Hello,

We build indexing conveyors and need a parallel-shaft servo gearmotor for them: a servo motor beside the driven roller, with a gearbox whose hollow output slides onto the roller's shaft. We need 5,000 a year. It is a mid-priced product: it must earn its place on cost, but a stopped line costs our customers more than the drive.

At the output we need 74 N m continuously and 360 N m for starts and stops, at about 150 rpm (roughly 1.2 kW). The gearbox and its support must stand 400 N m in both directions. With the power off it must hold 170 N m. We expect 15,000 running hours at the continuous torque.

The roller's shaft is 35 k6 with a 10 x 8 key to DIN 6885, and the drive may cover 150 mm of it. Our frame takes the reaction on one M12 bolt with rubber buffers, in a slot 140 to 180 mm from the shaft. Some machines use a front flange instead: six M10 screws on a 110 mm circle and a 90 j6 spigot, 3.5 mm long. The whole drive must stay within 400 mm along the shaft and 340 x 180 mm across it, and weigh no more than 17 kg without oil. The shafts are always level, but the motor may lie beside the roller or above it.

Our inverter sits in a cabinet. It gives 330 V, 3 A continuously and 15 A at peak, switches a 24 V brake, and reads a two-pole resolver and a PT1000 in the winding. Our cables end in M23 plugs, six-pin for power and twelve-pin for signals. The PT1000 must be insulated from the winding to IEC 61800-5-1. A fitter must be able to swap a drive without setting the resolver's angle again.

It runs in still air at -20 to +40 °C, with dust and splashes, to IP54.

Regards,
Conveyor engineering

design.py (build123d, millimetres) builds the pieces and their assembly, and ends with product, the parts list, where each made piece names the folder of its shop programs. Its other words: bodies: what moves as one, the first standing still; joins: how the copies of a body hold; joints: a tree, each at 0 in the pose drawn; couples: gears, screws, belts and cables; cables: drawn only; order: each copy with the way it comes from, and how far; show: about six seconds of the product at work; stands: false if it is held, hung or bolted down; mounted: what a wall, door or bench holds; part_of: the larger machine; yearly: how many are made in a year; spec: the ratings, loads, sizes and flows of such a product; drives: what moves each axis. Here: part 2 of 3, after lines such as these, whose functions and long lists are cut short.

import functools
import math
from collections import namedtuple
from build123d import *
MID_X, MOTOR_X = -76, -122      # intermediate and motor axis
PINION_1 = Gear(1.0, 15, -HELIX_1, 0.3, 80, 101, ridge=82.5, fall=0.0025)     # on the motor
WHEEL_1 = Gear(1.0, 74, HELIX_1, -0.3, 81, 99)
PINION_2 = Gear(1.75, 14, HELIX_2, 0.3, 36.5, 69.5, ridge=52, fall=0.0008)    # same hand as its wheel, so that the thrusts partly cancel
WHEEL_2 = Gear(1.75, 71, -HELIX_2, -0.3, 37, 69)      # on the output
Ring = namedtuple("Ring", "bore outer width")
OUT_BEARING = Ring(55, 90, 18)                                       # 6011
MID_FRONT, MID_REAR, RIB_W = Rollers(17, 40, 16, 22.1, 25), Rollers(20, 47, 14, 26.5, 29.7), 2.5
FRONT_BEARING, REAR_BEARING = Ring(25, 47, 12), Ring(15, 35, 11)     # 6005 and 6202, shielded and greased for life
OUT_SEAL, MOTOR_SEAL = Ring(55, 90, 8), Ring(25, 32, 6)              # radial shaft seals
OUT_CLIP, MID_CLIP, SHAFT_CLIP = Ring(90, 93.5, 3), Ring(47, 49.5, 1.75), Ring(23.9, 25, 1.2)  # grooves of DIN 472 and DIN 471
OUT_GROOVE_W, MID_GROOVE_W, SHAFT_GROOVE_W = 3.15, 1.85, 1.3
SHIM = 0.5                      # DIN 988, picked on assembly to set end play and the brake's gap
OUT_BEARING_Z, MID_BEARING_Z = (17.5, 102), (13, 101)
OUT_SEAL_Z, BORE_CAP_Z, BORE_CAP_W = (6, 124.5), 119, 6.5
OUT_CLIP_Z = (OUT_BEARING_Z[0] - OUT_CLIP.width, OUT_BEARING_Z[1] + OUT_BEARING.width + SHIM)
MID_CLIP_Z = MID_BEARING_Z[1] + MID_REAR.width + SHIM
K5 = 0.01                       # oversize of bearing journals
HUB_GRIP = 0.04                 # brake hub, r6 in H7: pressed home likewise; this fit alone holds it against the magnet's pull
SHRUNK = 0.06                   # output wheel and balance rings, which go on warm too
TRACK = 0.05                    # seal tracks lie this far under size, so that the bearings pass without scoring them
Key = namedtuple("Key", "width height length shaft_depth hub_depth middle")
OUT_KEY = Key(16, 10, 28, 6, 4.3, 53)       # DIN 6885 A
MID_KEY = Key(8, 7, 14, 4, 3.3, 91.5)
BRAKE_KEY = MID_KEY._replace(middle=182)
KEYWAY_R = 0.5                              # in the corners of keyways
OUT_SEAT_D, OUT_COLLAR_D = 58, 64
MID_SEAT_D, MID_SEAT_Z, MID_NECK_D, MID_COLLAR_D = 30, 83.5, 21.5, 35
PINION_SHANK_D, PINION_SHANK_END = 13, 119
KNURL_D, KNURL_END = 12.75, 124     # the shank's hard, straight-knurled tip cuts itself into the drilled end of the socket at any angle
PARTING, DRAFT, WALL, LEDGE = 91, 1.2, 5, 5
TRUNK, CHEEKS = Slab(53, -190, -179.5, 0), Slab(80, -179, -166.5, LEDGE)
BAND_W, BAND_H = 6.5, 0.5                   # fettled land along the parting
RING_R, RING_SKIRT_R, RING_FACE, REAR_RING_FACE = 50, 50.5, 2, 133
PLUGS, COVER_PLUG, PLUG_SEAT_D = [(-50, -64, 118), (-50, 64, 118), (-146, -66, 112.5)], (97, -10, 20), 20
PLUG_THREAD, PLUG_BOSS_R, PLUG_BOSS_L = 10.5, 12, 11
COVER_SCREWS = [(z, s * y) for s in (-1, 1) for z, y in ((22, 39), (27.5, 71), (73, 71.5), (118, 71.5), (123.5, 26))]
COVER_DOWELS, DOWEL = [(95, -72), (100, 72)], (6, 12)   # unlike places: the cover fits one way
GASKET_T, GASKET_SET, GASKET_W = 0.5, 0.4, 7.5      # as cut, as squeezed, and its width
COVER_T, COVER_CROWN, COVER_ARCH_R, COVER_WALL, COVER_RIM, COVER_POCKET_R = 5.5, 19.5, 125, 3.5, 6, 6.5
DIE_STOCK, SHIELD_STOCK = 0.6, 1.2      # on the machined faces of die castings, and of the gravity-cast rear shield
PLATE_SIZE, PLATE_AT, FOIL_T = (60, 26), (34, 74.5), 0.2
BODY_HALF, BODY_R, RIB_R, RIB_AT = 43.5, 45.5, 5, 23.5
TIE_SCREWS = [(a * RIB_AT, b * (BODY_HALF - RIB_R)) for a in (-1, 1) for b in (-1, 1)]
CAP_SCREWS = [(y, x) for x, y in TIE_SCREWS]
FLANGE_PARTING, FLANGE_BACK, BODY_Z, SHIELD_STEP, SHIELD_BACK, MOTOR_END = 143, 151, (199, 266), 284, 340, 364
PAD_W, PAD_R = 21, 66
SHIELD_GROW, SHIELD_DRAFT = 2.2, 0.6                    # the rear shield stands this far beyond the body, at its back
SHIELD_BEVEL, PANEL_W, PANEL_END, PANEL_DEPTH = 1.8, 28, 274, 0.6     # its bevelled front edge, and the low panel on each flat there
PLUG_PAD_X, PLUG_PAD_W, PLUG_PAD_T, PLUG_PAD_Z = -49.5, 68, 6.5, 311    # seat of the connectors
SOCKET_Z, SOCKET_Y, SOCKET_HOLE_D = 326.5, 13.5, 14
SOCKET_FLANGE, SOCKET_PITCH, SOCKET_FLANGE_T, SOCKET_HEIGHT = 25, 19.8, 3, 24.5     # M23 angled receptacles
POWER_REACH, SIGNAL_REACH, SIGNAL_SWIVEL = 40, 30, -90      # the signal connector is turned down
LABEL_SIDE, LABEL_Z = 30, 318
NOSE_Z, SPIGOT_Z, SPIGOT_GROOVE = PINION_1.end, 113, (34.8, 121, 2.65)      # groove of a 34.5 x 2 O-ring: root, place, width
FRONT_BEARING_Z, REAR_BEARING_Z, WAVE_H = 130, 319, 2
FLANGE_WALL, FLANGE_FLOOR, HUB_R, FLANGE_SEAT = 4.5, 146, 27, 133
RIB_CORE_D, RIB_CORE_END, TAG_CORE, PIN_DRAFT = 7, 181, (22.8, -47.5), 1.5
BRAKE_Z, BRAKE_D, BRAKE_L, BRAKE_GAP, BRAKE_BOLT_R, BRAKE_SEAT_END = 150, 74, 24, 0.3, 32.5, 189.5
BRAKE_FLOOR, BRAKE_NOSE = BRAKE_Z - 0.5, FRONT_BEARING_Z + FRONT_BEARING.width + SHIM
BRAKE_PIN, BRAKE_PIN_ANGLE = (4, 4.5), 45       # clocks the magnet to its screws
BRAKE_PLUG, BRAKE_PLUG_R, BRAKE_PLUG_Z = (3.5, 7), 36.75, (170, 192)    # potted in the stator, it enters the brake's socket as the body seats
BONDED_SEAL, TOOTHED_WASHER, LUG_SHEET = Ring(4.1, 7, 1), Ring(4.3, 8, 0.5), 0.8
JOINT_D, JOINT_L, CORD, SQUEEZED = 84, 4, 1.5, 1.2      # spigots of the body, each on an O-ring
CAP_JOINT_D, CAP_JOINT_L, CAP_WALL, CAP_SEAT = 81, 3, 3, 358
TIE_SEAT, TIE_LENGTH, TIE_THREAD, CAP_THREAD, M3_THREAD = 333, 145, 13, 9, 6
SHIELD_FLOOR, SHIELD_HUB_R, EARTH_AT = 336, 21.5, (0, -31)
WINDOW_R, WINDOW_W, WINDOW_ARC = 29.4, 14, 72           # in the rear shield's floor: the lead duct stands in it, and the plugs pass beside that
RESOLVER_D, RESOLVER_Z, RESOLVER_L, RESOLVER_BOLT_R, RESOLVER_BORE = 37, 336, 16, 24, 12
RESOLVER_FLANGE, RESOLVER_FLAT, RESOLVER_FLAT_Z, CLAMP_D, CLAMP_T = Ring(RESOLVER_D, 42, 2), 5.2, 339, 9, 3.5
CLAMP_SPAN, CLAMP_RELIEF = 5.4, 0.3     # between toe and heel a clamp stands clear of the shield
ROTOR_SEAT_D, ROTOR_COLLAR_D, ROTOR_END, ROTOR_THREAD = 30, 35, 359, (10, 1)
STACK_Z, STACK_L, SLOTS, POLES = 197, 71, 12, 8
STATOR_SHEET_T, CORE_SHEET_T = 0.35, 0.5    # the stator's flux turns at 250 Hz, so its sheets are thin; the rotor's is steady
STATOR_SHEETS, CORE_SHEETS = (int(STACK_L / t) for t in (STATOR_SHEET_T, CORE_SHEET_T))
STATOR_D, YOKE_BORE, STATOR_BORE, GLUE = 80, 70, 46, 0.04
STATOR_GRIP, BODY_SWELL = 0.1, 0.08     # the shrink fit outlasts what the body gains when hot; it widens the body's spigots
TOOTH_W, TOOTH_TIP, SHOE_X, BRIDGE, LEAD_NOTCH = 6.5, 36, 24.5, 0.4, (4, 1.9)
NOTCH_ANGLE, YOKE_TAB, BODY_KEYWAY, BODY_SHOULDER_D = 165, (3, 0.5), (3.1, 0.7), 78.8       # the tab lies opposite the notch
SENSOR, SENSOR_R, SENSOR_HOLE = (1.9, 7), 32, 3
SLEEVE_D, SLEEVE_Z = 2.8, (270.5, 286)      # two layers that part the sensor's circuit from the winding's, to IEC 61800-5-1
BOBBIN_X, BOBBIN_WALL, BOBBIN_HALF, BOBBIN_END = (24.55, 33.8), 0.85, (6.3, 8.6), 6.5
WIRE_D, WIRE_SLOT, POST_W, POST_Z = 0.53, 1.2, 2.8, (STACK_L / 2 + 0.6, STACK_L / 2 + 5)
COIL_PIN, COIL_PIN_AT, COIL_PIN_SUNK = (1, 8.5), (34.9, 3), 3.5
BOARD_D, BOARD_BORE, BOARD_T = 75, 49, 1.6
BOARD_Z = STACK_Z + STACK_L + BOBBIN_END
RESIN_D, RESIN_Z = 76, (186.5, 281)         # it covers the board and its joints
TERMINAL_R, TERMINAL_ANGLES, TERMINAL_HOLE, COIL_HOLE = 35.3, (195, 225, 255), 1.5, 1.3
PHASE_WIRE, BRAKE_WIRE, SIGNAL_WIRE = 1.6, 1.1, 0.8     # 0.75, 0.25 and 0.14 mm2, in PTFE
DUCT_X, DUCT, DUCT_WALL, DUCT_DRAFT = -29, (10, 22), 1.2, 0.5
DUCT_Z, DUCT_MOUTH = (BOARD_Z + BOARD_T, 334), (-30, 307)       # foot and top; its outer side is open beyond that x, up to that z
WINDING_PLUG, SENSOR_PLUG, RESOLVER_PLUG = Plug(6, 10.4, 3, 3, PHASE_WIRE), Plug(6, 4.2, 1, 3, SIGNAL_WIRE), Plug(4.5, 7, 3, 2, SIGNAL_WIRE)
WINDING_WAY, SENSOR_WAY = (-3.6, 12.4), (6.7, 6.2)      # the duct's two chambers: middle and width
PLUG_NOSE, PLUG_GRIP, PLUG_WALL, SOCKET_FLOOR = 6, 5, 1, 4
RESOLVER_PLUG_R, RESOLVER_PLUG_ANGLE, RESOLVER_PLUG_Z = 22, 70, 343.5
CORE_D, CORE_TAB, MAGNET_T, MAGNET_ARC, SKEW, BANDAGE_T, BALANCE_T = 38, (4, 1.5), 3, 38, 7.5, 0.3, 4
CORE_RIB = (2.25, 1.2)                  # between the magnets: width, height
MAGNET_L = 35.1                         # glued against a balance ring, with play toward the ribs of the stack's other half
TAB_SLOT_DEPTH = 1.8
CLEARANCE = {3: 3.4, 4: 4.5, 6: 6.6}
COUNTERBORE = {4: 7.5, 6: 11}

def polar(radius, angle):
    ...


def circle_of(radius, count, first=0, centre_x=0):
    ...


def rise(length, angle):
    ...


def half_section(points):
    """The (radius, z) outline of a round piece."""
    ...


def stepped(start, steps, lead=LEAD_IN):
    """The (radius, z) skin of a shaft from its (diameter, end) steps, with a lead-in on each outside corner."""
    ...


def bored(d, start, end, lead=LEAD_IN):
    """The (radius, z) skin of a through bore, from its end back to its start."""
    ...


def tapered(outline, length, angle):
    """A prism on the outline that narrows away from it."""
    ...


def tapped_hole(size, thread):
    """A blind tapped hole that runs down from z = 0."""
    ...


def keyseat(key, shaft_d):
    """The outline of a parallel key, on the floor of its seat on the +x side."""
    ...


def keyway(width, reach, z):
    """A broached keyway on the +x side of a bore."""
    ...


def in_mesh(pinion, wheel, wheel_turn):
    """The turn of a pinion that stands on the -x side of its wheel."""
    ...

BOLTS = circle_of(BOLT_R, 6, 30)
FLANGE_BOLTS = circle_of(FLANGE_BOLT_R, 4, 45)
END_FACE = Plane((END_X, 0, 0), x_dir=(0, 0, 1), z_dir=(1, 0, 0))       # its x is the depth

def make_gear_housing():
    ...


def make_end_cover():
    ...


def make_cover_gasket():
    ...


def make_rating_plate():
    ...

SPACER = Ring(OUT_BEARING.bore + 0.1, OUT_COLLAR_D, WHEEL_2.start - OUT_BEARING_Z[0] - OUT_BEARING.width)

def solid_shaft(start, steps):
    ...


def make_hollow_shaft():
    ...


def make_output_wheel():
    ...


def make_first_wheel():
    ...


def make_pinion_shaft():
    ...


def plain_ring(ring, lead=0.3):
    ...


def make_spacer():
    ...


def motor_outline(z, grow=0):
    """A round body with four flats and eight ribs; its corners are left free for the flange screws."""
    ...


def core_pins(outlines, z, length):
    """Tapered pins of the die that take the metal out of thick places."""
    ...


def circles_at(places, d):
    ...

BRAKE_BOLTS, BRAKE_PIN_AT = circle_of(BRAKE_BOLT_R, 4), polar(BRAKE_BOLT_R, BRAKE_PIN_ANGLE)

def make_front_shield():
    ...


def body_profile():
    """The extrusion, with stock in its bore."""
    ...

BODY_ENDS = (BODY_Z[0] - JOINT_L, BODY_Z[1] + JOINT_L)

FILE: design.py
BODY_SPIGOT_D = JOINT_D - 0.03 - BODY_SWELL
STATOR_SEAT_R = (STATOR_D - STATOR_GRIP) / 2
# from the front, where the stator goes in, to the shoulder that stops it
BODY_BORE = [(STATOR_SEAT_R + 0.3, BODY_ENDS[0]), (STATOR_SEAT_R, BODY_ENDS[0] + 0.3), (STATOR_SEAT_R, STACK_Z + STACK_L),
             (BODY_SHOULDER_D / 2, STACK_Z + STACK_L), (BODY_SHOULDER_D / 2, BODY_ENDS[1])]


def make_motor_body():
    with BuildPart() as body:
        extrude(Plane.XY.offset(BODY_ENDS[0]) * body_profile(), BODY_ENDS[1] - BODY_ENDS[0])
        revolve(half_section([(0, BODY_ENDS[0]), *BODY_BORE, (0, BODY_ENDS[1])]), Axis.Z, mode=Mode.SUBTRACT)
        with BuildSketch(Plane.XY.offset(BODY_ENDS[0])):
            Rectangle(STATOR_D / 2 + BODY_KEYWAY[1], BODY_KEYWAY[0], NOTCH_ANGLE + 180, align=(Align.MIN, Align.CENTER))
        extrude(amount=BODY_ENDS[1] - BODY_ENDS[0], mode=Mode.SUBTRACT)
        r = BODY_SPIGOT_D / 2
        for face, end, way in zip(BODY_Z, BODY_ENDS, (1, -1)):
            revolve(half_section([(r - 0.3, end), (r, end + way * 0.3), (r, face), (PAD_R, face), (PAD_R, end)]), Axis.Z, mode=Mode.SUBTRACT)
    return body.part


def connector_pad(z, length, angle, stock=0):
    with BuildSketch(Plane.XY.offset(z)) as outline:
        with Locations((PLUG_PAD_X - stock, 0)):
            RectangleRounded(PLUG_PAD_T + stock, PLUG_PAD_W, 1.5, align=(Align.MIN, Align.CENTER))
    return tapered(outline.sketch, length, angle)


RESOLVER_BOLTS = circle_of(RESOLVER_BOLT_R, 3)
SOCKETS = [(PLUG_PAD_X, y, SOCKET_Z) for y in (-SOCKET_Y, SOCKET_Y)]
SOCKET_BOLTS = [(a * SOCKET_PITCH / 2, b * SOCKET_PITCH / 2) for a in (-1, 1) for b in (-1, 1)]
SOCKET_PLANES = [Plane(at, x_dir=(0, 0, -1), z_dir=(-1, 0, 0)) for at in SOCKETS]       # x toward the gearbox


def rear_shield_room():
    """The cored inside of the rear shield round its bearing hub."""
    up = (Align.CENTER, Align.CENTER, Align.MIN)
    front, mouth, hub_z = BODY_Z[1] - SHIELD_STOCK, STATOR_D / 2, REAR_BEARING_Z - 1
    with BuildPart() as room:
        with BuildSketch(Plane.XZ) as section:
            seat, floor = REAR_BEARING.outer / 2 - SHIELD_STOCK, REAR_BEARING_Z + REAR_BEARING.width + WAVE_H - SHIELD_STOCK
            Polygon((0, front), (mouth, front), (mouth - rise(SHIELD_FLOOR - front, 1.2), SHIELD_FLOOR), (SHIELD_HUB_R + 0.8, SHIELD_FLOOR),
                    (SHIELD_HUB_R, hub_z), (seat, hub_z), (seat - 0.7, floor), (0, floor), align=None)
            fillet(section.vertices().group_by(Axis.Y)[-1], 1.5)
        revolve(axis=Axis.Z)
        for places, r in ((RESOLVER_BOLTS, 4), ([EARTH_AT], 10)):
            with Locations(*[(x, y, SHIELD_FLOOR - 7) for x, y in places]):
                Cone(r, r + 0.5, 7, align=up, mode=Mode.SUBTRACT)
    return room.part


@functools.cache
def rear_shield_casting():
    s, front = SHIELD_STOCK, BODY_Z[1] - SHIELD_STOCK
    step = SHIELD_GROW - rise(SHIELD_BACK - SHIELD_STEP, SHIELD_DRAFT) - 0.3
    with BuildPart() as shield:
        add(tapered(motor_outline(SHIELD_STEP, step), front - SHIELD_STEP, 1.1))
        chamfer(shield.faces().sort_by(Axis.Z)[0].edges(), SHIELD_BEVEL)
        with BuildSketch(Plane.XY.offset(front), mode=Mode.PRIVATE) as panels:
            with PolarLocations(BODY_HALF + step - rise(SHIELD_STEP - front, 1.1) - PANEL_DEPTH, 4):
                Rectangle(RIB_R, PANEL_W, align=(Align.MIN, Align.CENTER))
        add(core_pins(panels.sketch, 0, PANEL_END - front), mode=Mode.SUBTRACT)
        add(tapered(motor_outline(SHIELD_BACK + s, SHIELD_GROW), SHIELD_STEP - SHIELD_BACK - s, SHIELD_DRAFT))
        add(connector_pad(SHIELD_BACK + s, PLUG_PAD_Z - SHIELD_BACK - s, 1, s + 0.5))
        # spigot of the resolver cover
        r, top = CAP_JOINT_D / 2 + s, SHIELD_BACK + CAP_JOINT_L + s
        revolve(half_section([(r - 4.3 - 2 * s, SHIELD_BACK), (r + 0.3, SHIELD_BACK), (r, top), (r - 4 - 2 * s, top)]), Axis.Z)
        add(rear_shield_room(), mode=Mode.SUBTRACT)
        # cored seat of the resolver, and the shaft's hole
        seat, floor = RESOLVER_D / 2 - s, REAR_BEARING_Z + REAR_BEARING.width + WAVE_H - s
        revolve(half_section([(0, floor), (12.5, floor), (12.9, RESOLVER_Z + s), (seat - 0.4, RESOLVER_Z + s), (seat, SHIELD_BACK + s), (0, SHIELD_BACK + s)]), Axis.Z, mode=Mode.SUBTRACT)
    return shield.part


def rear_shield_bores():
    """The turned recesses: joint with the body, bearing seat, resolver seat."""
    joint, seat, front, floor = JOINT_D / 2, REAR_BEARING.outer / 2, BODY_Z[1], REAR_BEARING_Z + REAR_BEARING.width + WAVE_H
    return ([(joint + 0.5, front), (joint, front + 0.5), (joint, front + JOINT_L + SQUEEZED)],
            [(seat + 0.5, REAR_BEARING_Z - 1), (seat, REAR_BEARING_Z - 0.5), (seat, floor)],
            [(RESOLVER_D / 2 + 0.3, SHIELD_BACK), (RESOLVER_D / 2, SHIELD_BACK - 0.3), (RESOLVER_D / 2, RESOLVER_Z)])


CAP_SPIGOT = Ring(CAP_JOINT_D - 8, CAP_JOINT_D - 0.06, CAP_JOINT_L)


def make_rear_shield():
    with BuildPart() as shield:
        add(rear_shield_casting())
        split(bisect_by=Plane.XY.offset(BODY_Z[1]), keep=Keep.TOP)
        split(bisect_by=Plane.YZ.offset(PLUG_PAD_X), keep=Keep.TOP)
        inner, outer, top = CAP_SPIGOT.bore / 2, CAP_SPIGOT.outer / 2, SHIELD_BACK + CAP_JOINT_L
        revolve(half_section([(0, SHIELD_BACK), (inner, SHIELD_BACK), (inner, top), (outer - 0.3, top), (outer, top - 0.3), (outer, SHIELD_BACK),
                              (PAD_R, SHIELD_BACK), (PAD_R, MOTOR_END), (0, MOTOR_END)]), Axis.Z, mode=Mode.SUBTRACT)
        for skin in rear_shield_bores():
            revolve(half_section([(0, skin[0][1]), *skin, (0, skin[-1][1])]), Axis.Z, mode=Mode.SUBTRACT)
        with Locations(*[(x, y, SHIELD_BACK) for x, y in TIE_SCREWS]):
            CounterBoreHole(CLEARANCE[4] / 2, COUNTERBORE[4] / 2, SHIELD_BACK - TIE_SEAT)
        with Locations(*[(x, y, SHIELD_BACK) for x, y in CAP_SCREWS]):
            add(tapped_hole(4, CAP_THREAD), mode=Mode.SUBTRACT)
        with Locations(*[(x, y, SHIELD_BACK) for x, y in RESOLVER_BOLTS]):
            Hole(3 / 2, 12)
        with Locations((*EARTH_AT, SHIELD_BACK)):
            Hole(4 / 2, 12)
        with BuildSketch(Plane.XY.offset(SHIELD_BACK)):
            SlotArc(CenterArc((0, 0), WINDOW_R, 180 - WINDOW_ARC / 2, WINDOW_ARC, mode=Mode.PRIVATE), WINDOW_W)
        extrude(amount=SHIELD_FLOOR - 2 - SHIELD_BACK, mode=Mode.SUBTRACT)
        with Locations(*SOCKET_PLANES):
            Hole(SOCKET_HOLE_D / 2, 19)
            with Locations(*SOCKET_BOLTS):
                add(tapped_hole(3, M3_THREAD), mode=Mode.SUBTRACT)
    return shield.part


def cover_cores():
    """Pockets in the ribs that have no screw, and in the pad."""
    with BuildSketch() as cores:
        add(circles_at(TIE_SCREWS, RIB_CORE_D - 1))
        with Locations((PLUG_PAD_X + CAP_WALL + 2, 0)):
            SlotOverall(2 * RIB_AT - 8, RIB_CORE_D - 2, rotation=90)
    return cores.sketch


@functools.cache
def resolver_cover_casting():
    s, up = DIE_STOCK, (Align.CENTER, Align.CENTER, Align.MIN)
    shift = SHIELD_BACK - 335       # it is drawn with its joint at 335, where the rounded edge closes, and then moved into place
    front, end, seat = (z - shift for z in (SHIELD_BACK - s, MOTOR_END, CAP_SEAT))
    depth = MOTOR_END - CAP_WALL - SHIELD_BACK + s
    with BuildPart() as cover:
        add(tapered(motor_outline(front, SHIELD_GROW), end - front, 1.2))
        fillet(cover.faces().sort_by(Axis.Z)[-1].edges(), 1.2)
        add(connector_pad(front, end - front + 0.5, 1.2))
        with BuildPart(mode=Mode.SUBTRACT) as room:
            with Locations((0, 0, front)):
                mouth = CAP_JOINT_D / 2 - CORD - 0.2
                Cone(mouth, mouth - rise(depth, 2.2), depth, align=up)
            fillet(room.faces().sort_by(Axis.Z)[-1].edges(), 1.5)
        add(core_pins(cover_cores(), front, depth), mode=Mode.SUBTRACT)
        add(core_pins(circles_at(CAP_SCREWS, CLEARANCE[4] - 0.4), front, seat - front - 1), mode=Mode.SUBTRACT)
        add(core_pins(circles_at(CAP_SCREWS, COUNTERBORE[4] - 0.5), end + 1, seat + s - end - 1), mode=Mode.SUBTRACT)
    return Pos(0, 0, shift) * cover.part


def cover_recess():
    r = CAP_JOINT_D / 2
    return [(r + 0.4, SHIELD_BACK), (r, SHIELD_BACK + 0.4), (r, SHIELD_BACK + CAP_JOINT_L + SQUEEZED)]


def make_resolver_cover():
    with BuildPart() as cover:
        add(resolver_cover_casting())
        split(bisect_by=Plane.XY.offset(SHIELD_BACK), keep=Keep.TOP)
        revolve(half_section([(0, SHIELD_BACK), *cover_recess(), (0, cover_recess()[-1][1])]), Axis.Z, mode=Mode.SUBTRACT)
        with Locations(*[(x, y, MOTOR_END + 1) for x, y in CAP_SCREWS]):
            CounterBoreHole(CLEARANCE[4] / 2, COUNTERBORE[4] / 2, MOTOR_END + 1 - CAP_SEAT)
    return cover.part


# ================================================================ stator and rotor
def star_outline():
    """Twelve teeth whose shoes hang together by thin bridges."""
    with BuildSketch() as star:
        RegularPolygon(SHOE_X, SLOTS, major_radius=False, rotation=180 / SLOTS)
        with PolarLocations(TOOTH_TIP / 2, SLOTS):
            Rectangle(TOOTH_TIP, TOOTH_W)
        with PolarLocations(STATOR_BORE / 2 + BRIDGE + 2, SLOTS, 180 / SLOTS):
            SlotOverall(4, 2, mode=Mode.SUBTRACT)
        Circle(STATOR_BORE / 2, mode=Mode.SUBTRACT)
    return star.sketch


def yoke_outline():
    """The ring that takes the teeth; the brake's leads lie in its notch, and its tab runs in the body's keyway."""
    with BuildSketch() as yoke:
        Circle(STATOR_D / 2)
        Circle(YOKE_BORE / 2, mode=Mode.SUBTRACT)
        with PolarLocations(0, SLOTS // 2, angular_range=180):
            Rectangle(2 * TOOTH_TIP + 2 * GLUE, TOOTH_W + 2 * GLUE, mode=Mode.SUBTRACT)
        with PolarLocations(STATOR_D / 2, 1, NOTCH_ANGLE):
            RectangleRounded(2 * LEAD_NOTCH[1], LEAD_NOTCH[0], 0.5, mode=Mode.SUBTRACT)
        with PolarLocations(STATOR_D / 2, 1, NOTCH_ANGLE + 180):
            RectangleRounded(2 * YOKE_TAB[1], YOKE_TAB[0], 0.25)
    return yoke.sketch


def core_outline():
    """The rotor's iron; its tab runs in the shaft's slot. Its poles stand half the skew off the tab, and the rear half of the stack is turned over."""
    with BuildSketch() as core:
        Circle(CORE_D / 2)
        with PolarLocations(CORE_D / 2, POLES, 180 / POLES - SKEW / 2):
            RectangleRounded(2 * CORE_RIB[1], CORE_RIB[0], 0.25)
        Circle((ROTOR_SEAT_D + GLUE) / 2, mode=Mode.SUBTRACT)
        with Locations((ROTOR_SEAT_D / 2, 0)):
            Rectangle(2 * CORE_TAB[1], CORE_TAB[0] - 0.1)
    return core.sketch


def lamination(outline, thickness):
    with BuildPart() as sheet:
        extrude(outline, thickness, dir=(0, 0, 1))
    return sheet.part


def make_star_lamination():
    return lamination(star_outline(), STATOR_SHEET_T)


def make_yoke_lamination():
    return lamination(yoke_outline(), STATOR_SHEET_T)


def make_rotor_lamination():
    return lamination(core_outline(), CORE_SHEET_T)


def tooth_section(x, half_width, beyond, corner):
    """A rounded rectangle round a tooth, at distance x from the motor's axis."""
    with BuildSketch(Plane.YZ.offset(x)) as section:
        RectangleRounded(2 * half_width, STACK_L + 2 * beyond, corner)
    return section.sketch


def bobbin_bore():
    near, far = BOBBIN_X
    with BuildPart() as bore:
        loft([tooth_section(near, TOOTH_W / 2 + 0.16, 0.26, 0.2), tooth_section(far, TOOTH_W / 2 + 0.06, 0.16, 0.2)])
    return bore.part


BOBBIN_TUBE = (TOOTH_W / 2 + 0.16 + BOBBIN_WALL, 0.26 + BOBBIN_WALL + 0.4)


COIL_PINS = [(COIL_PIN_AT[0], s * COIL_PIN_AT[1]) for s in (-1, 1)]
COIL_PIN_Z = POST_Z[1] - COIL_PIN_SUNK


def bobbin_posts(grow=0):
    """They carry the two pins, on the outer flange."""
    with BuildPart() as posts:
        with Locations(*[(BOBBIN_X[1] - 0.3, y, POST_Z[0] - grow) for _, y in COIL_PINS]):
            Box(POST_W + grow, POST_W + 2 * grow, POST_Z[1] - POST_Z[0] + grow, align=(Align.MIN, Align.CENTER, Align.MIN))
    return posts.part


def wire_slot():
    """The wire enters here at the bottom layer, and leaves here from the top one."""
    with BuildPart() as slot:
        with Locations((BOBBIN_X[1], 0, STACK_L / 2 + BOBBIN_TUBE[1] + 0.3)):
            Box(BOBBIN_WALL + 0.1, WIRE_SLOT, BOBBIN_END, align=(Align.MAX, Align.CENTER, Align.MIN))
    return slot.part


def make_bobbin():
    """About the middle of the stack, on the tooth along +x; the board lies on the ends of its flanges."""
    near, far = BOBBIN_X
    with BuildPart() as bobbin:
        extrude(tooth_section(near, *BOBBIN_TUBE, 1.5), far - near)
        extrude(tooth_section(near, BOBBIN_HALF[0], BOBBIN_END, 3), BOBBIN_WALL)
        extrude(tooth_section(far, BOBBIN_HALF[1], BOBBIN_END, 3), -BOBBIN_WALL)
        fillet(bobbin.edges().filter_by(lambda e: near < e.center().X < far and abs(e.center().Z) < STACK_L / 2 + BOBBIN_END / 2
                                        and abs(e.center().Y) < BOBBIN_TUBE[0] + 0.1 and e.bounding_box().size.X < 0.1), 0.25)
        add(bobbin_posts())
        add([bobbin_bore(), wire_slot()], mode=Mode.SUBTRACT)
        with Locations(*[(x, y, COIL_PIN_Z) for x, y in COIL_PINS]):
            Cylinder(COIL_PIN[0] / 2, BOBBIN_END, align=(Align.CENTER, Align.CENTER, Align.MIN), mode=Mode.SUBTRACT)
    return bobbin.part


def make_coil():
    """Wound in layers to the wedge of its half slot; each end passes the flange's slot, and is wrapped twice round its pin and soldered."""
    near, far = BOBBIN_X[0] + BOBBIN_WALL + 0.15, BOBBIN_X[1] - BOBBIN_WALL - 0.15
    with BuildPart() as coil:
        loft([tooth_section(near, BOBBIN_HALF[0] + 0.1, BOBBIN_END - 3, 3.5), tooth_section(far, BOBBIN_HALF[1] - 0.2, BOBBIN_END - 1, 5.5)])
        extrude(tooth_section(near, BOBBIN_TUBE[0] + 0.01, BOBBIN_TUBE[1] + 0.01, 1.5), far - near, mode=Mode.SUBTRACT)
        with BuildSketch(Plane.XY.offset(POST_Z[1])):
            with Locations((far - 1, 0.03)):
                Rectangle(COIL_PIN_AT[0] - far + 1, WIRE_D, align=Align.MIN)
            with Locations((COIL_PIN_AT[0], 0.03)):
                Rectangle(WIRE_D, COIL_PIN_AT[1] - COIL_PIN[0] / 2 - 0.1, align=(Align.CENTER, Align.MIN))
            mirror(about=Plane.XZ)
        extrude(amount=WIRE_D)
        with Locations(*[(x, y, POST_Z[1] + WIRE_D) for x, y in COIL_PINS]):
            Cylinder(COIL_PIN[0] / 2 + WIRE_D, 2 * WIRE_D)
            Hole(COIL_PIN[0] / 2, 2 * WIRE_D)
    return coil.part


def make_potting():
    """The resin round the winding and the board; it insulates the phases and leads their heat to the iron.
    Its mould takes the stator by the yoke's tab, and holds the lead duct and the brake's plug in their places."""
    (near, far), end, up = BOBBIN_X, STACK_L / 2 + BOBBIN_END, (Align.CENTER, Align.CENTER, Align.MIN)
    inner, outer, middle = near + BOBBIN_WALL + GLUE, far - BOBBIN_WALL - GLUE, STACK_Z + STACK_L / 2
    with BuildPart() as tooth:
        extrude(tooth_section(inner, BOBBIN_HALF[0] + GLUE, BOBBIN_END + GLUE, 3), SHOE_X - inner - 0.1)
        extrude(tooth_section(outer, BOBBIN_HALF[1] + GLUE, BOBBIN_END + GLUE, 3), BOBBIN_WALL + 2 * GLUE)
        loft([tooth_section(inner, BOBBIN_HALF[0] + 0.1, BOBBIN_END - 3, 3.5), tooth_section(outer, BOBBIN_HALF[1] - 0.14, BOBBIN_END - 0.9, 5.5)])
        with Locations((far - BOBBIN_WALL / 2, 0, -end)):
            Box(BOBBIN_WALL + 1, 4.5, 2)        # round the bobbin's gate
        add(bobbin_posts(GLUE))
        with Locations((far + 0.3, 0, POST_Z[1] - GLUE)):
            Box(5, 2 * COIL_PIN_AT[1] + POST_W - 0.4, 2 * WIRE_D + 0.2, align=up)       # round the wire's ends
        with Locations(*[(x, y, POST_Z[1]) for x, y in COIL_PINS]):
            Cylinder(COIL_PIN[0] / 2 + GLUE, COIL_PIN[1] - COIL_PIN_SUNK + GLUE, align=up)
    with BuildPart() as resin:
        revolve(half_section([(STATOR_BORE / 2 + 0.2, RESIN_Z[0]), (RESIN_D / 2, RESIN_Z[0]), (RESIN_D / 2, RESIN_Z[1]), (STATOR_BORE / 2 + 0.2, RESIN_Z[1])]), Axis.Z)
        extrude(Plane.XY.offset(STACK_Z) * star_outline(), STACK_L, dir=(0, 0, 1), mode=Mode.SUBTRACT)
        for bore, d, z, length in ((YOKE_BORE, STATOR_D, STACK_Z, STACK_L), (BOARD_BORE - 2 * GLUE, BOARD_D + 2 * GLUE, BOARD_Z, BOARD_T)):
            with BuildSketch(Plane.XY.offset(z)):
                Circle(d / 2)
                Circle(bore / 2, mode=Mode.SUBTRACT)
            extrude(amount=length, mode=Mode.SUBTRACT)
        with Locations((0, 0, middle)), PolarLocations(0, SLOTS):
            add(tooth.part, mode=Mode.SUBTRACT)
        with Locations((*SENSOR_AT, SLEEVE_Z[0])):
            add(sleeve_body(GLUE), mode=Mode.SUBTRACT)
        with Locations(*[(x, y, DUCT_Z[0] - GLUE) for x, y in TERMINALS]):
            Cylinder(PHASE_WIRE / 2, RESIN_Z[1] - BOARD_Z, align=up, mode=Mode.SUBTRACT)
        add(make_lead_duct(), mode=Mode.SUBTRACT)
        # round the brake's plug, and its leads up to the yoke's notch
        for (depth, width), top in ((BRAKE_PLUG, BRAKE_PLUG_Z[1]), ((BRAKE_PLUG[0] - 1, LEAD_NOTCH[0]), STACK_Z)):
            with BuildSketch(Plane.XY.offset(RESIN_Z[0])):
                with PolarLocations(BRAKE_PLUG_R, 1, NOTCH_ANGLE):
                    Rectangle(depth + 2 * GLUE, width + 2 * GLUE)
            extrude(amount=top - RESIN_Z[0], mode=Mode.SUBTRACT)
    return resin.part


def coil_holes():
    """Start and end of each coil, tooth by tooth."""
    r, angle = math.hypot(*COIL_PIN_AT), math.degrees(math.atan2(COIL_PIN_AT[1], COIL_PIN_AT[0]))
    return [[polar(r, 360 * k / SLOTS + s * angle) for s in (-1, 1)] for k in range(SLOTS)]


TERMINALS = [polar(TERMINAL_R, angle) for angle in TERMINAL_ANGLES]
SENSOR_AT = polar(SENSOR_R, NOTCH_ANGLE - 360 / SLOTS)


def make_connection_board():
    with BuildPart() as board:
        with BuildSketch():
            Circle(BOARD_D / 2)
            Circle(BOARD_BORE / 2, mode=Mode.SUBTRACT)
            with Locations(*sum(coil_holes(), [])):
                Circle(COIL_HOLE / 2, mode=Mode.SUBTRACT)
            with Locations(*TERMINALS):
                Circle(TERMINAL_HOLE / 2, mode=Mode.SUBTRACT)
            with Locations(SENSOR_AT):
                Circle(SENSOR_HOLE / 2, mode=Mode.SUBTRACT)
        extrude(amount=BOARD_T)
    return board.part


def duct_hollow():
    """The two chambers, and the mouth at their foot through which the leads enter."""
    foot, top = DUCT_Z
    with BuildPart() as hollow:
        for y, width in (WINDING_WAY, SENSOR_WAY):
            with BuildSketch(Plane.XY.offset(foot), mode=Mode.PRIVATE) as chamber:
                with Locations((DUCT_X, y)):
                    RectangleRounded(DUCT[0] - 2 * DUCT_WALL, width, 0.8)
            add(tapered(chamber.sketch, top - foot, DUCT_DRAFT))
        with BuildSketch(Plane.XY.offset(foot), mode=Mode.PRIVATE) as mouth:
            with Locations((DUCT_MOUTH[0], 0)):
                Rectangle(DUCT[0], 2 * DUCT[1], align=(Align.MAX, Align.CENTER))
        add(tapered(mouth.sketch, DUCT_MOUTH[1] - foot, 3))
    return hollow.part


def make_lead_duct():
    """It keeps the stator's leads off the shaft and the sensor's apart from the rest, and carries their sockets up through the rear shield."""
    with BuildSketch(Plane.XY.offset(DUCT_Z[0])) as section:
        with Locations((DUCT_X, 0)):
            RectangleRounded(*DUCT, 0.8 + DUCT_WALL)
    with BuildPart() as duct:
        add(tapered(section.sketch, DUCT_Z[1] - DUCT_Z[0], DUCT_DRAFT))
        add(duct_hollow(), mode=Mode.SUBTRACT)
    return duct.part


CORE_SEAT_Z = (STACK_Z - BALANCE_T, STACK_Z + STACK_L + BALANCE_T)
ROTOR_STEPS = [(MOTOR_SEAL.bore - TRACK, FRONT_BEARING_Z - SHAFT_GROOVE_W / 2), (FRONT_BEARING.bore + K5, FRONT_BEARING_Z + FRONT_BEARING.width),
               (ROTOR_SEAT_D - 0.1, BRAKE_KEY.middle),      # the brake's hub slides until the key is in its keyway
               (ROTOR_SEAT_D + HUB_GRIP, BRAKE_SEAT_END), (ROTOR_COLLAR_D, CORE_SEAT_Z[0]),
               (ROTOR_SEAT_D, CORE_SEAT_Z[1] + 1), (REAR_BEARING.bore + 5, REAR_BEARING_Z), (REAR_BEARING.bore + K5, RESOLVER_Z),
               (RESOLVER_BORE - 0.02, RESOLVER_Z + RESOLVER_L - 2), (ROTOR_THREAD[0] - 1.5, RESOLVER_Z + RESOLVER_L), (ROTOR_THREAD[0], ROTOR_END)]
SHAFT_GROOVE_Z = FRONT_BEARING_Z - SHAFT_GROOVE_W
SOCKET_END, SOCKET_DRILL = KNURL_END + 1.5, 12.7       # bottom of the pinion's socket
BALANCE_RING = Ring(ROTOR_SEAT_D - SHRUNK, CORE_D + 2 * MAGNET_T, BALANCE_T)


def make_rotor_shaft():
    r, drilled = PINION_SHANK_D / 2, SOCKET_DRILL / 2
    with BuildPart() as shaft:
        revolve(solid_shaft(NOSE_Z, ROTOR_STEPS), Axis.Z)
        revolve(half_section([(0, NOSE_Z), (r + 0.5, NOSE_Z), (r, NOSE_Z + 0.5), (r, PINION_SHANK_END + 0.5), (drilled, PINION_SHANK_END + 0.5), (drilled, SOCKET_END),
                              (0, SOCKET_END + rise(drilled, 20))]), Axis.Z, mode=Mode.SUBTRACT)
        with Locations((RESOLVER_FLAT, 0, RESOLVER_FLAT_Z)):
            Box(RESOLVER_BORE, RESOLVER_BORE, RESOLVER_L, align=(Align.MIN, Align.CENTER, Align.MIN), mode=Mode.SUBTRACT)
        with BuildSketch(Plane.XY.offset(SHAFT_GROOVE_Z)):
            Circle(SHAFT_CLIP.outer)
            Circle(SHAFT_CLIP.bore / 2, mode=Mode.SUBTRACT)
        extrude(amount=SHAFT_GROOVE_W, mode=Mode.SUBTRACT)
        extrude(keyseat(BRAKE_KEY, ROTOR_SEAT_D), 10, dir=(1, 0, 0), mode=Mode.SUBTRACT)
        extrude(keyseat(TAB_SLOT, ROTOR_SEAT_D), 10, dir=(1, 0, 0), mode=Mode.SUBTRACT)
    return shaft.part


TAB_SLOT = Key(CORE_TAB[0], 0, STACK_L + 10, TAB_SLOT_DEPTH, 0, STACK_Z + STACK_L / 2 + 2.5)


def make_balance_ring():
    return plain_ring(BALANCE_RING)


# ================================================================ bought parts
def screw(size, length):
    """ISO 4762."""
    head, key = {3: (5.5, 2.5), 4: (7, 3), 6: (10, 5)}[size]
    edge = size / 10
    with BuildPart() as part:
        revolve(half_section([(0, -length), (size / 2 - edge, -length), (size / 2, edge - length), (size / 2, 0), (head / 2, 0),
                              (head / 2, size - edge), (head / 2 - edge, size), (0, size)]), Axis.Z)
        with BuildSketch(Plane.XY.offset(size)):
            RegularPolygon(key / 2, 6, major_radius=False)
        extrude(amount=-0.55 * size, mode=Mode.SUBTRACT)
    return part.part


def make_resolver_nut():
    with BuildPart() as nut:
        with BuildSketch():
            RegularPolygon(8, 6, major_radius=False)
            Circle(ROTOR_THREAD[0] / 2, mode=Mode.SUBTRACT)
        extrude(amount=5)
        revolve(half_section([(0, 0), (8, 0), (9.5, 1.2), (9.5, 3.8), (8, 5), (0, 5)]), Axis.Z, mode=Mode.INTERSECT)
    return nut.part


def plain_pin(sizes):
    with BuildPart() as pin:
        revolve(solid_shaft(0, [sizes]), Axis.Z)
    return pin.part


def make_coil_pin():
    """The crests of the knurl on its foot bite into the bobbin."""
    with BuildPart() as pin:
        add(plain_pin(COIL_PIN))
        with BuildSketch(Plane.XY.offset(COIL_PIN_SUNK / 4)):
            with PolarLocations(COIL_PIN[0] / 2, 4):
                Circle(0.045)
        extrude(amount=COIL_PIN_SUNK / 2)
    return pin.part


def race_r(bearing):
    return (bearing.bore + 0.32 * (bearing.outer - bearing.bore)) / 2


def inner_ring(bearing):
    return plain_ring(Ring(bearing.bore, 2 * race_r(bearing), bearing.width), 0.6)


def outer_ring(bearing):
    """With its balls and shields as one."""
    inside, outside, w = race_r(bearing) + 0.02, bearing.outer / 2, bearing.width
    lip = outside - 0.14 * (bearing.outer - bearing.bore)
    with BuildPart() as ring:
        revolve(half_section([(inside, 0.6), (lip, 0.6), (lip, 0), (outside - 0.6, 0), (outside, 0.6), (outside, w - 0.6), (outside - 0.6, w),
                              (lip, w), (lip, w - 0.6), (inside, w - 0.6)]), Axis.Z)
    return ring.part


def roller_inner_ring(bearing):
    """Its one rib is toward +z."""
    steps = [(bearing.race, bearing.width - RIB_W), (bearing.rib, bearing.width)]
    with BuildPart() as ring:
        revolve(half_section(stepped(0, steps) + bored(bearing.bore, 0, bearing.width, 0.6)), Axis.Z)
    return ring.part

def roller_outer_ring(bearing):
    """With its rollers and their cage as one."""
    inside, outside, w = bearing.race / 2 + 0.02, bearing.outer / 2, bearing.width
    lip = outside - 0.17 * (bearing.outer - bearing.bore)
    with BuildPart() as ring:
        revolve(half_section([(inside, RIB_W), (lip, RIB_W), (lip, 0), (outside - 0.6, 0), (outside, 0.6), (outside, w - 0.6), (outside - 0.6, w),
                              (lip, w), (lip, w - RIB_W - 0.03), (inside, w - RIB_W - 0.03)]), Axis.Z)
    return ring.part


def lip_seal(seal):
    """Its closed face is on z = 0, its lip toward +z."""
    shaft, seat, w = seal.bore / 2, seal.outer / 2, seal.width
    rim, lip = min(1.4, (seat - shaft) / 4), min(2.4, (seat - shaft) / 2)
    with BuildPart() as part:
        revolve(half_section([(shaft + 0.2, 0), (seat - 0.4, 0), (seat + 0.1, 0.5), (seat + 0.1, w - 0.8), (seat - 0.4, w), (seat - rim, w), (seat - rim, 1.8),
                              (shaft + lip, 1.8), (shaft + lip - 0.2, w - 1), (shaft + 0.8, w - 1), (shaft - 0.2, w - 2.2), (shaft + 1, 2.2)]), Axis.Z)
    return part.part


def make_bore_cap():
    """A steel cup in a skin of rubber, with two sealing beads."""
    r = MID_REAR.outer / 2
    with BuildPart() as cap:
        revolve(half_section([(r - 1.8, 0), (r - 0.5, 0), (r, 0.8), (r + 0.35, 2), (r, 3), (r + 0.35, 4.2), (r, 5.2), (r, BORE_CAP_W - 0.4), (r - 0.4, BORE_CAP_W), (0, BORE_CAP_W),
                              (0, BORE_CAP_W - 1.8), (r - 1.8, BORE_CAP_W - 1.8)]), Axis.Z)
    return cap.part


def circlip(groove_d, depth, thickness):
    """depth runs from the groove's root: negative in a bore, positive on a shaft."""
    eye_r = groove_d / 2 + 0.9 * depth
    with BuildPart() as clip:
        with BuildSketch():
            Circle(groove_d / 2 + max(depth, 0))
            Circle(groove_d / 2 + min(depth, 0), mode=Mode.SUBTRACT)
            eyes = [polar(eye_r, s * math.degrees(1.5 * abs(depth) / eye_r)) for s in (-1, 1)]
            with Locations(*eyes):
                Circle(0.55 * abs(depth))
                Circle(0.22 * abs(depth), mode=Mode.SUBTRACT)
            Rectangle(groove_d, 1.5 * abs(depth), align=(Align.MIN, Align.CENTER), mode=Mode.SUBTRACT)
        extrude(amount=thickness)
    return clip.part


def washer(ring):
    with BuildPart() as part:
        with BuildSketch():
            Circle(ring.outer / 2)
            Circle(ring.bore / 2, mode=Mode.SUBTRACT)
        extrude(amount=ring.width)
    return part.part


def shim(bore, outer):
    """DIN 988, in the middle of its tolerances."""
    return washer(Ring(bore + 0.2, outer - 0.2, SHIM))


def parallel_key(key, shaft_d):
    """Drawn in its seat."""
    with BuildPart() as part:
        extrude(keyseat(key, shaft_d), key.height, dir=(1, 0, 0))
        chamfer(part.faces().sort_by(Axis.X)[-1].edges(), KEYWAY_R)
    return part.part


def o_ring(bore, cord):
    with BuildPart() as ring:
        Torus((bore + cord) / 2, cord / 2)
    return ring.part


def make_wave_spring():
    return plain_ring(Ring(REAR_BEARING.outer - 6.5, REAR_BEARING.outer - 0.5, WAVE_H), 0.2)


def make_oil_plug():
    """DIN 908 M12 x 1.5, with its captive sealing ring."""
    with BuildPart() as plug:
        revolve(half_section([(0, -PLUG_THREAD), (5.2, -PLUG_THREAD), (6, 0.8 - PLUG_THREAD), (6, 0), (8.5, 0), (8.5, 4), (8, 4.5), (0, 4.5)]), Axis.Z)
        with BuildSketch(Plane.XY.offset(4.5)):
            RegularPolygon(3, 6, major_radius=False)
        extrude(amount=-7, mode=Mode.SUBTRACT)
    return plug.part


def make_vent_plug():
    """The same plug, bored for its spring-loaded valve."""
    with BuildPart() as plug:
        add(make_oil_plug())
        with Locations(Plane.XY.offset(-PLUG_THREAD).reverse()):
            Hole(2.5, 6)
    return plug.part


def make_thread_cap():
    with BuildPart() as cap:
        revolve(half_section([(0, -7), (4.6, -7), (5.02, -2), (5.02, 0), (8, 0), (8, 1), (4, 1), (3.7, -6.2), (0, -6.2)]), Axis.Z)
    return cap.part


def make_magnet():
    with BuildPart() as magnet:
        with BuildSketch(Plane.XZ):
            with Locations((CORE_D / 2 + GLUE, 0)):
                Rectangle(MAGNET_T - GLUE, MAGNET_L, align=(Align.MIN, Align.CENTER))
        revolve(axis=Axis.Z, revolution_arc=MAGNET_ARC)
    return magnet.part


def make_bandage():
    r = CORE_D / 2 + MAGNET_T
    with BuildPart() as bandage:
        revolve(half_section([(r, 0), (r + BANDAGE_T, 0), (r + BANDAGE_T, STACK_L), (r, STACK_L)]), Axis.Z)
    return bandage.part


def plug_outline(width, length):
    """One corner is cut off, so that a plug fits one way only."""
    with BuildSketch() as outline:
        Rectangle(width, length)
        chamfer(outline.vertices().group_by(Axis.X)[-1].sort_by(Axis.Y)[-1], 0.8)
    return outline.sketch


def contacts(plug):
    return [(s * plug.pitch / 2, (row - (plug.rows - 1) / 2) * plug.pitch) for row in range(plug.rows) for s in (-1, 1)]


def plug_housing(plug):
    with BuildPart() as housing:
        extrude(plug_outline(plug.width, plug.length), PLUG_NOSE + 0.2)
        chamfer(housing.faces().sort_by(Axis.Z)[0].edges(), 0.3)
        with Locations((0, 0, PLUG_NOSE + 0.2)):
            Box(plug.width + 1, plug.length + 1, PLUG_GRIP, align=(Align.CENTER, Align.CENTER, Align.MIN))
        with Locations(*contacts(plug)):
            Hole(plug.wire / 2)
    return housing.part


def socket_shroud(plug, floor):
    """Its floor's face is on z = 0."""
    with BuildPart() as shroud:
        with BuildSketch(Plane.XY.offset(-floor)):
            RectangleRounded(plug.width + 2 * PLUG_WALL, plug.length + 2 * PLUG_WALL, 0.5)
        extrude(amount=floor + PLUG_NOSE)
        extrude(plug_outline(plug.width - 0.02, plug.length - 0.02), PLUG_NOSE, mode=Mode.SUBTRACT)
    return shroud.part


def duct_socket(plug):
    """Its tail stands in a chamber of the lead duct."""
    with BuildPart() as socket:
        add(socket_shroud(plug, SOCKET_FLOOR))
        with BuildSketch(Plane.XY.offset(-SOCKET_FLOOR)):
            RectangleRounded(plug.width + 0.5, plug.length + 0.9, 0.5)
        extrude(amount=-SOCKET_FLOOR)
        with Locations(*contacts(plug)):
            Hole(plug.wire / 2)
    return socket.part


def make_brake_plug():
    """On the +x side of the motor's axis."""
    with BuildPart() as plug:
        extrude(Pos(BRAKE_PLUG_R, 0, BRAKE_PLUG_Z[0]) * plug_outline(*BRAKE_PLUG), BRAKE_PLUG_Z[1] - BRAKE_PLUG_Z[0])
        chamfer(plug.faces().sort_by(Axis.Z)[0].edges(), 0.7)
        with Locations(*[(BRAKE_PLUG_R, s, BRAKE_PLUG_Z[1]) for s in (-1, 1)]):
            Hole(BRAKE_WIRE / 2, BRAKE_PLUG_Z[1])
    return plug.part


def make_brake_magnet():
    """Yoke, coil and magnets, with a clocking pin and a floating socket. Its nose centres the shim, lies 0.5 off the shaft
    while it rides on the rotor, and follows the bearing into the shield's bore."""
    pilot, close, bore, r, nose = FRONT_BEARING.outer / 2 - 0.02, ROTOR_SEAT_D / 2 + 0.5, ROTOR_SEAT_D / 2 + 2, BRAKE_D / 2, BRAKE_NOSE - BRAKE_Z
    with BuildPart() as brake:
        revolve(half_section([(close, nose + 1), (bore, nose + 1), (bore, nose - SHIM), (bore + 1.5, nose - SHIM), (bore + 1.5, nose), (pilot - 0.8, nose), (pilot, nose + 0.8),
                              (pilot, 0), (r, 0), (r, 10), (r - 4, 12), (r - 4, BRAKE_L), (r - 8, BRAKE_L), (r - 8, BRAKE_L - 1.5),
                              (bore + 5, BRAKE_L - 1.5), (bore + 5, BRAKE_L), (bore, BRAKE_L), (bore, nose + 5), (close, nose + 5)]), Axis.Z)
        with Locations(*BRAKE_BOLTS):
            Hole(2, 9.5)
        with Locations((*BRAKE_PIN_AT, -BRAKE_PIN[1])):
            add(plain_pin((BRAKE_PIN[0], BRAKE_PIN[1] + 1)))
        with BuildSketch(Plane.XY.offset(BRAKE_L)):
            with PolarLocations(BRAKE_PLUG_R + BRAKE_PLUG[0] / 2 + 0.8, 1, NOTCH_ANGLE):
                Rectangle(8, BRAKE_PLUG[1] + 2 * PLUG_WALL, align=(Align.MAX, Align.CENTER))
        extrude(amount=9 - BRAKE_L)
        extrude(Rot(0, 0, NOTCH_ANGLE) * Pos(BRAKE_PLUG_R, 0, BRAKE_PLUG_Z[0] - BRAKE_Z - 0.1) * plug_outline(*(size + 0.1 for size in BRAKE_PLUG)), BRAKE_L, mode=Mode.SUBTRACT)
    return brake.part


def make_brake_armature():
    """Plate, ring spring and hub."""
    bore, r, length = ROTOR_SEAT_D / 2, BRAKE_D / 2 - 4, BRAKE_SEAT_END - BRAKE_Z - BRAKE_L - BRAKE_GAP
    with BuildPart() as armature:
        revolve(half_section([(bore + 0.5, 0), (r, 0), (r, 4), (r - 5, 4), (r - 5, 4.6), (r - 2, 4.6), (r - 2, 7.5), (bore + 7, 7.5), (bore + 7, length),
                              (bore + 0.5, length), (bore, length - 0.5), (bore, 0.5)]), Axis.Z)
        extrude(keyway(BRAKE_KEY.width, ROTOR_SEAT_D / 2 + BRAKE_KEY.hub_depth, 0), length, mode=Mode.SUBTRACT)
    return armature.part


RESOLVER_SOCKET = Rot(0, 0, RESOLVER_PLUG_ANGLE) * Pos(RESOLVER_PLUG_R, 0, RESOLVER_PLUG_Z)


def make_resolver_stator():
    """With a plain servo flange, and the socket of its six leads."""
    r, rim, seat = RESOLVER_D / 2 - 0.015, RESOLVER_FLANGE.outer / 2, SHIELD_BACK - RESOLVER_Z
    with BuildPart() as stator:
        revolve(half_section([(10.3, 0.3), (r - 0.3, 0.3), (r, 0.6), (r, seat), (rim, seat), (rim, seat + RESOLVER_FLANGE.width),
                              (r, seat + RESOLVER_FLANGE.width), (r, RESOLVER_L - 0.5), (10.3, RESOLVER_L - 0.5)]), Axis.Z)
        add(Pos(0, 0, -RESOLVER_Z) * RESOLVER_SOCKET * socket_shroud(RESOLVER_PLUG, 2.5))
    return stator.part


def make_resolver_rotor():
    with BuildPart() as rotor:
        add(plain_ring(Ring(RESOLVER_BORE, 20, RESOLVER_L)))
        with Locations((RESOLVER_FLAT + 0.02, 0, RESOLVER_FLAT_Z - RESOLVER_Z + 1)):
            Box(2, 7, RESOLVER_L - 6, align=(Align.MIN, Align.CENTER, Align.MIN))
    return rotor.part


def make_resolver_clamp():
    with BuildPart() as clamp:
        with BuildSketch():
            Circle(CLAMP_D / 2)
            Circle(CLEARANCE[3] / 2, mode=Mode.SUBTRACT)
        extrude(amount=CLAMP_T)
        for x, height in ((-CLAMP_SPAN / 2, RESOLVER_FLANGE.width - 0.02), (CLAMP_SPAN / 2, CLAMP_RELIEF)):
            with Locations((x, 0, 0)):
                Box(CLAMP_D, CLAMP_D, height, align=(Align.MAX, Align.CENTER, Align.MIN), mode=Mode.SUBTRACT)
    return clamp.part


def sleeve_body(grow=0):
    """Closed and round at its lower end."""
    with BuildPart() as sleeve:
        with Locations((0, 0, -grow)):
            Cylinder(SLEEVE_D / 2 + grow, SLEEVE_Z[1] - SLEEVE_Z[0] + grow, align=(Align.CENTER, Align.CENTER, Align.MIN))
        fillet(sleeve.faces().sort_by(Axis.Z)[0].edges(), SLEEVE_D / 2 - 0.2)
    return sleeve.part


SENSOR_Z = SLEEVE_Z[0] + 0.8


def make_sensor_sleeve():
    with BuildPart() as sleeve:
        add(sleeve_body())
        with Locations((0, 0, SENSOR_Z - SLEEVE_Z[0])):
            Cylinder(SENSOR[0] / 2 - 0.01, SLEEVE_Z[1] - SLEEVE_Z[0], align=(Align.CENTER, Align.CENTER, Align.MIN), mode=Mode.SUBTRACT)
    return sleeve.part


def make_earth_lug():
    with BuildPart() as lug:
        with BuildSketch():
            Circle(4)
            Rectangle(12, 3.4, align=(Align.MAX, Align.CENTER))
            Circle(2.15, mode=Mode.SUBTRACT)
        extrude(amount=LUG_SHEET)
        with Locations((-9.5, 0, 0)):
            Box(5, 3.4, 3, align=(Align.CENTER, Align.CENTER, Align.MIN))
    return lug.part


# M23 angled receptacles: z out of the pad, the mouth toward +x
MOUTH = Plane((0, 0, SOCKET_HEIGHT), x_dir=(0, 0, 1), z_dir=(1, 0, 0))
SLEEVE_L, INSERT_L, INSERT_CUP = 20, 16, 8
POWER_PINS = [(0, 0), *circle_of(6.3, 5, -90)]
SIGNAL_PINS = [*circle_of(2.5, 3), *circle_of(6.5, 9)]


def make_socket_flange():
    with BuildPart() as flange:
        with BuildSketch():
            RectangleRounded(SOCKET_FLANGE, SOCKET_FLANGE, 2.5)
            with Locations(*SOCKET_BOLTS):
                Circle(1.6, mode=Mode.SUBTRACT)
        extrude(amount=SOCKET_FLANGE_T)
        revolve(half_section([(0, 0), (10.8, 0), (10.8, 6.5), (9, 6.5), (9, 12), (0, 12)]), Axis.Z)
        Hole(SOCKET_HOLE_D / 2)
    return flange.part


def socket_elbow(reach):
    with BuildPart() as elbow:
        revolve(half_section([(0, 6.5), (11, 6.5), (11, 11), (12.5, 13), (12.5, SOCKET_HEIGHT + 12), (11, SOCKET_HEIGHT + 13.5), (0, SOCKET_HEIGHT + 13.5)]), Axis.Z)
        with BuildSketch(MOUTH):
            Circle(12.4)
        extrude(amount=max(reach - SLEEVE_L, 13))
        with BuildSketch(MOUTH):
            Circle(10.3)
        extrude(amount=max(reach - SLEEVE_L, 13) + 1)
        revolve(half_section([(0, 6.5), (9, 6.5), (9, 12), (7, 12), (7, SOCKET_HEIGHT + 8), (0, SOCKET_HEIGHT + 8)]), Axis.Z, mode=Mode.SUBTRACT)
        with BuildSketch(MOUTH):
            Circle(7.5)
        extrude(amount=reach, mode=Mode.SUBTRACT)
    return elbow.part


def socket_sleeve(reach):
    """The M23 x 1 thread that the cable's plug screws onto."""
    start = max(reach - SLEEVE_L, 13)
    with BuildPart() as sleeve:
        revolve(half_section([(10.3, start), (13, start), (13, start + 4), (11.8, start + 4), (11.8, start + 5), (12.4, start + 5), (12.4, reach - 9),
                              (11.5, reach - 9), (11.5, reach - 0.6), (11, reach), (10.3, reach)]), Axis.Z)
    return sleeve.part


def socket_insert(pins, pin_d):
    with BuildPart() as insert:
        revolve(half_section([(0, -INSERT_L), (10.3, -INSERT_L), (10.3, -0.3), (9.3, -0.3), (9.3, -INSERT_CUP), (0, -INSERT_CUP)]), Axis.Z)
        with Locations(*pins):
            Hole(pin_d / 2)
    return insert.part


def socket_pin(pin_d):
    with BuildPart() as pin:
        revolve(half_section([(0, -INSERT_L), (pin_d / 2, -INSERT_L), (pin_d / 2, -1.5), (pin_d / 4, -1), (0, -1)]), Axis.Z)
    return pin.part


# ================================================================ places
AXIS_HEIGHT = CHEEKS.half + BAND_H
FRAME = Pos(0, 0, AXIS_HEIGHT) * Rot(-90, 0, 0)     # it lies on a cheek, the output toward -y
FLIP = Rot(180, 0, 0)
OUTPUT_TURN = -30
WHEEL_TURN = OUTPUT_TURN + 180
MID_TURN = in_mesh(PINION_2, WHEEL_2, WHEEL_TURN)
ROTOR_TURN = in_mesh(PINION_1, WHEEL_1, MID_TURN)
COVER_PLACE = FRAME * END_FACE.location


def on_output(z=0, turn=0):
    return FRAME * Pos(0, 0, z) * Rot(0, 0, turn)


def on_mid(z=0, turn=0):
    return FRAME * Pos(MID_X, 0, z) * Rot(0, 0, turn)


def on_motor(z=0, turn=0):
    return FRAME * Pos(MOTOR_X, 0, z) * Rot(0, 0, turn)


def point(place):
    return [round(v, 3) for v in place.position]


def in_motor(x, y, z):
    return point(on_motor(z) * Pos(x, y))


POWER_ELBOW, SIGNAL_ELBOW = SOCKET_PLANES[0].location, SOCKET_PLANES[1].location * Rot(0, 0, SIGNAL_SWIVEL)
POWER_PLACE, SIGNAL_PLACE = on_motor() * POWER_ELBOW, on_motor() * SIGNAL_ELBOW
POWER_MOUTH, SIGNAL_MOUTH = POWER_PLACE * MOUTH.location * Pos(0, 0, POWER_REACH), SIGNAL_PLACE * MOUTH.location * Pos(0, 0, SIGNAL_REACH)
PLATE_PLACE = FRAME * Pos(PLATE_AT[0], -CHEEKS.half, PARTING) * Rot(90 + DRAFT, 0, 0) * Pos(0, PLATE_AT[1] - PARTING)
LABEL_PLACE = on_motor(SHIELD_BACK + SHIELD_STOCK) * Pos(2, -BODY_HALF - SHIELD_GROW) * Rot(90 + SHIELD_DRAFT, 0, 0) * Pos(0, LABEL_Z - SHIELD_BACK)
O_RING_Z = (BODY_ENDS[0] - SQUEEZED / 2, BODY_ENDS[1] + SQUEEZED / 2, SHIELD_BACK + CAP_JOINT_L + SQUEEZED / 2)
TOOTH_TURNS = [360 * k / SLOTS for k in range(SLOTS)]
MAGNET_PLACES = [(STACK_Z + STACK_L / 2 + (2 * row - 1) * ((STACK_L - MAGNET_L) / 2 - GLUE), ROTOR_TURN + 360 * k / POLES + (row - 0.5) * SKEW - MAGNET_ARC / 2) for row in range(2) for k in range(POLES)]
STATOR_PLACES = [on_motor(STACK_Z + k * STACK_L / STATOR_SHEETS) for k in range(STATOR_SHEETS)]     # with their bonding varnish they fill the stack's length
CORE_PLACES = [on_motor(STACK_Z + k * CORE_SHEET_T, ROTOR_TURN) * (Pos(0, 0, CORE_SHEET_T) * FLIP if k >= CORE_SHEETS // 2 else Pos()) for k in range(CORE_SHEETS)]
WINDING_SOCKET, SENSOR_SOCKET = (Pos(DUCT_X, y, DUCT_Z[1] + SOCKET_FLOOR) for y, _ in (WINDING_WAY, SENSOR_WAY))
MID_FRONT_PLACE, MID_REAR_PLACE = on_mid(MID_BEARING_Z[0]), on_mid(MID_BEARING_Z[1] + MID_REAR.width) * FLIP      # ribs toward the gears
EARTH_TURN = -10

if __name__ == "__main__":
    m6, m3 = screw(6, 20), screw(3, 8)
    m4_short, m4_cover, m4_tie = screw(4, 12), screw(4, 25), screw(4, TIE_LENGTH)
    mid_shim, bonded_seal = shim(37, MID_REAR.outer), washer(BONDED_SEAL)
    out_inner, out_outer, out_clip = inner_ring(OUT_BEARING), outer_ring(OUT_BEARING), circlip(OUT_CLIP.outer, -6, OUT_CLIP.width)
    oil_plug, coil_pin, resolver_clamp = make_oil_plug(), make_coil_pin(), make_resolver_clamp()
    out_seal, cap, dowel, body_ring = lip_seal(OUT_SEAL), make_thread_cap(), plain_pin(DOWEL), o_ring(JOINT_D - 2 * CORD, CORD)
    star, yoke, core = make_star_lamination(), make_yoke_lamination(), make_rotor_lamination()
    bobbin, coil, magnet, balance_ring = make_bobbin(), make_coil(), make_magnet(), make_balance_ring()
    socket_flange, power_pin, signal_pin = make_socket_flange(), socket_pin(2), socket_pin(1)
    assembly = Compound(children=[
        FRAME * make_gear_housing(),  # Gear housing-1
        COVER_PLACE * make_cover_gasket(),  # Cover gasket-1
        COVER_PLACE * Pos(0, 0, GASKET_SET) * make_end_cover(),  # End cover-1
        *[COVER_PLACE * Pos(z, y, -DOWEL[1] * 2 / 3) * dowel for z, y in COVER_DOWELS],  # Dowel
        *[COVER_PLACE * Pos(z, y, GASKET_SET + COVER_T) * m6 for z, y in COVER_SCREWS],  # Cover screw
        FRAME * Pos(PLUGS[0]) * make_vent_plug(),  # Vent plug-1
        *[FRAME * Pos(at) * oil_plug for at in PLUGS[1:]],  # Oil plug
        COVER_PLACE * Pos(0, 0, GASKET_SET) * Pos(COVER_PLUG) * oil_plug,  # Oil plug-3
        *[FRAME * Pos(x, y, RING_FACE) * FLIP * cap for x, y in BOLTS],  # Thread cap
        PLATE_PLACE * make_rating_plate(),  # Rating plate-1
        on_output(0, OUTPUT_TURN) * make_hollow_shaft(),  # Hollow shaft-1
        on_output(0, WHEEL_TURN) * make_output_wheel(),  # Output wheel-1
        on_output(0, WHEEL_TURN) * parallel_key(OUT_KEY, OUT_SEAT_D),  # Output key-1
        on_output(WHEEL_2.start - SPACER.width) * make_spacer(),  # Spacer-1
        *[on_output(z) * out_inner for z in OUT_BEARING_Z],  # Output bearing inner ring
        *[on_output(z) * out_outer for z in OUT_BEARING_Z],  # Output bearing outer ring
        on_output(OUT_CLIP_Z[1] - SHIM) * shim(70, OUT_BEARING.outer),  # Output shim-1
        *[on_output(z) * out_clip for z in OUT_CLIP_Z],  # Output circlip
        on_output(OUT_SEAL_Z[0]) * out_seal,  # Output seal-1
        on_output(OUT_SEAL_Z[1] + OUT_SEAL.width) * FLIP * out_seal,  # Output seal-2
        on_mid(0, MID_TURN) * make_pinion_shaft(),  # Pinion shaft-1
        on_mid(0, MID_TURN) * make_first_wheel(),  # First wheel-1
        on_mid(0, MID_TURN) * parallel_key(MID_KEY, MID_SEAT_D),  # First wheel key-1
        MID_FRONT_PLACE * roller_inner_ring(MID_FRONT),  # Intermediate front bearing inner ring-1
        MID_FRONT_PLACE * roller_outer_ring(MID_FRONT),  # Intermediate front bearing outer ring-1
        MID_REAR_PLACE * roller_inner_ring(MID_REAR),  # Intermediate rear bearing inner ring-1
        MID_REAR_PLACE * roller_outer_ring(MID_REAR),  # Intermediate rear bearing outer ring-1
        on_mid(MID_CLIP_Z - SHIM) * mid_shim,  # Bore shim-1
        on_mid(MID_CLIP_Z) * circlip(MID_CLIP.outer, -4, MID_CLIP.width),  # Bore circlip-1
        on_mid(BORE_CAP_Z) * make_bore_cap(),  # Bore cap-1
        on_motor() * make_front_shield(),  # Front shield-1
        *[on_motor(FLANGE_SEAT) * Pos(x, y) * m6 for x, y in FLANGE_BOLTS],  # Flange screw
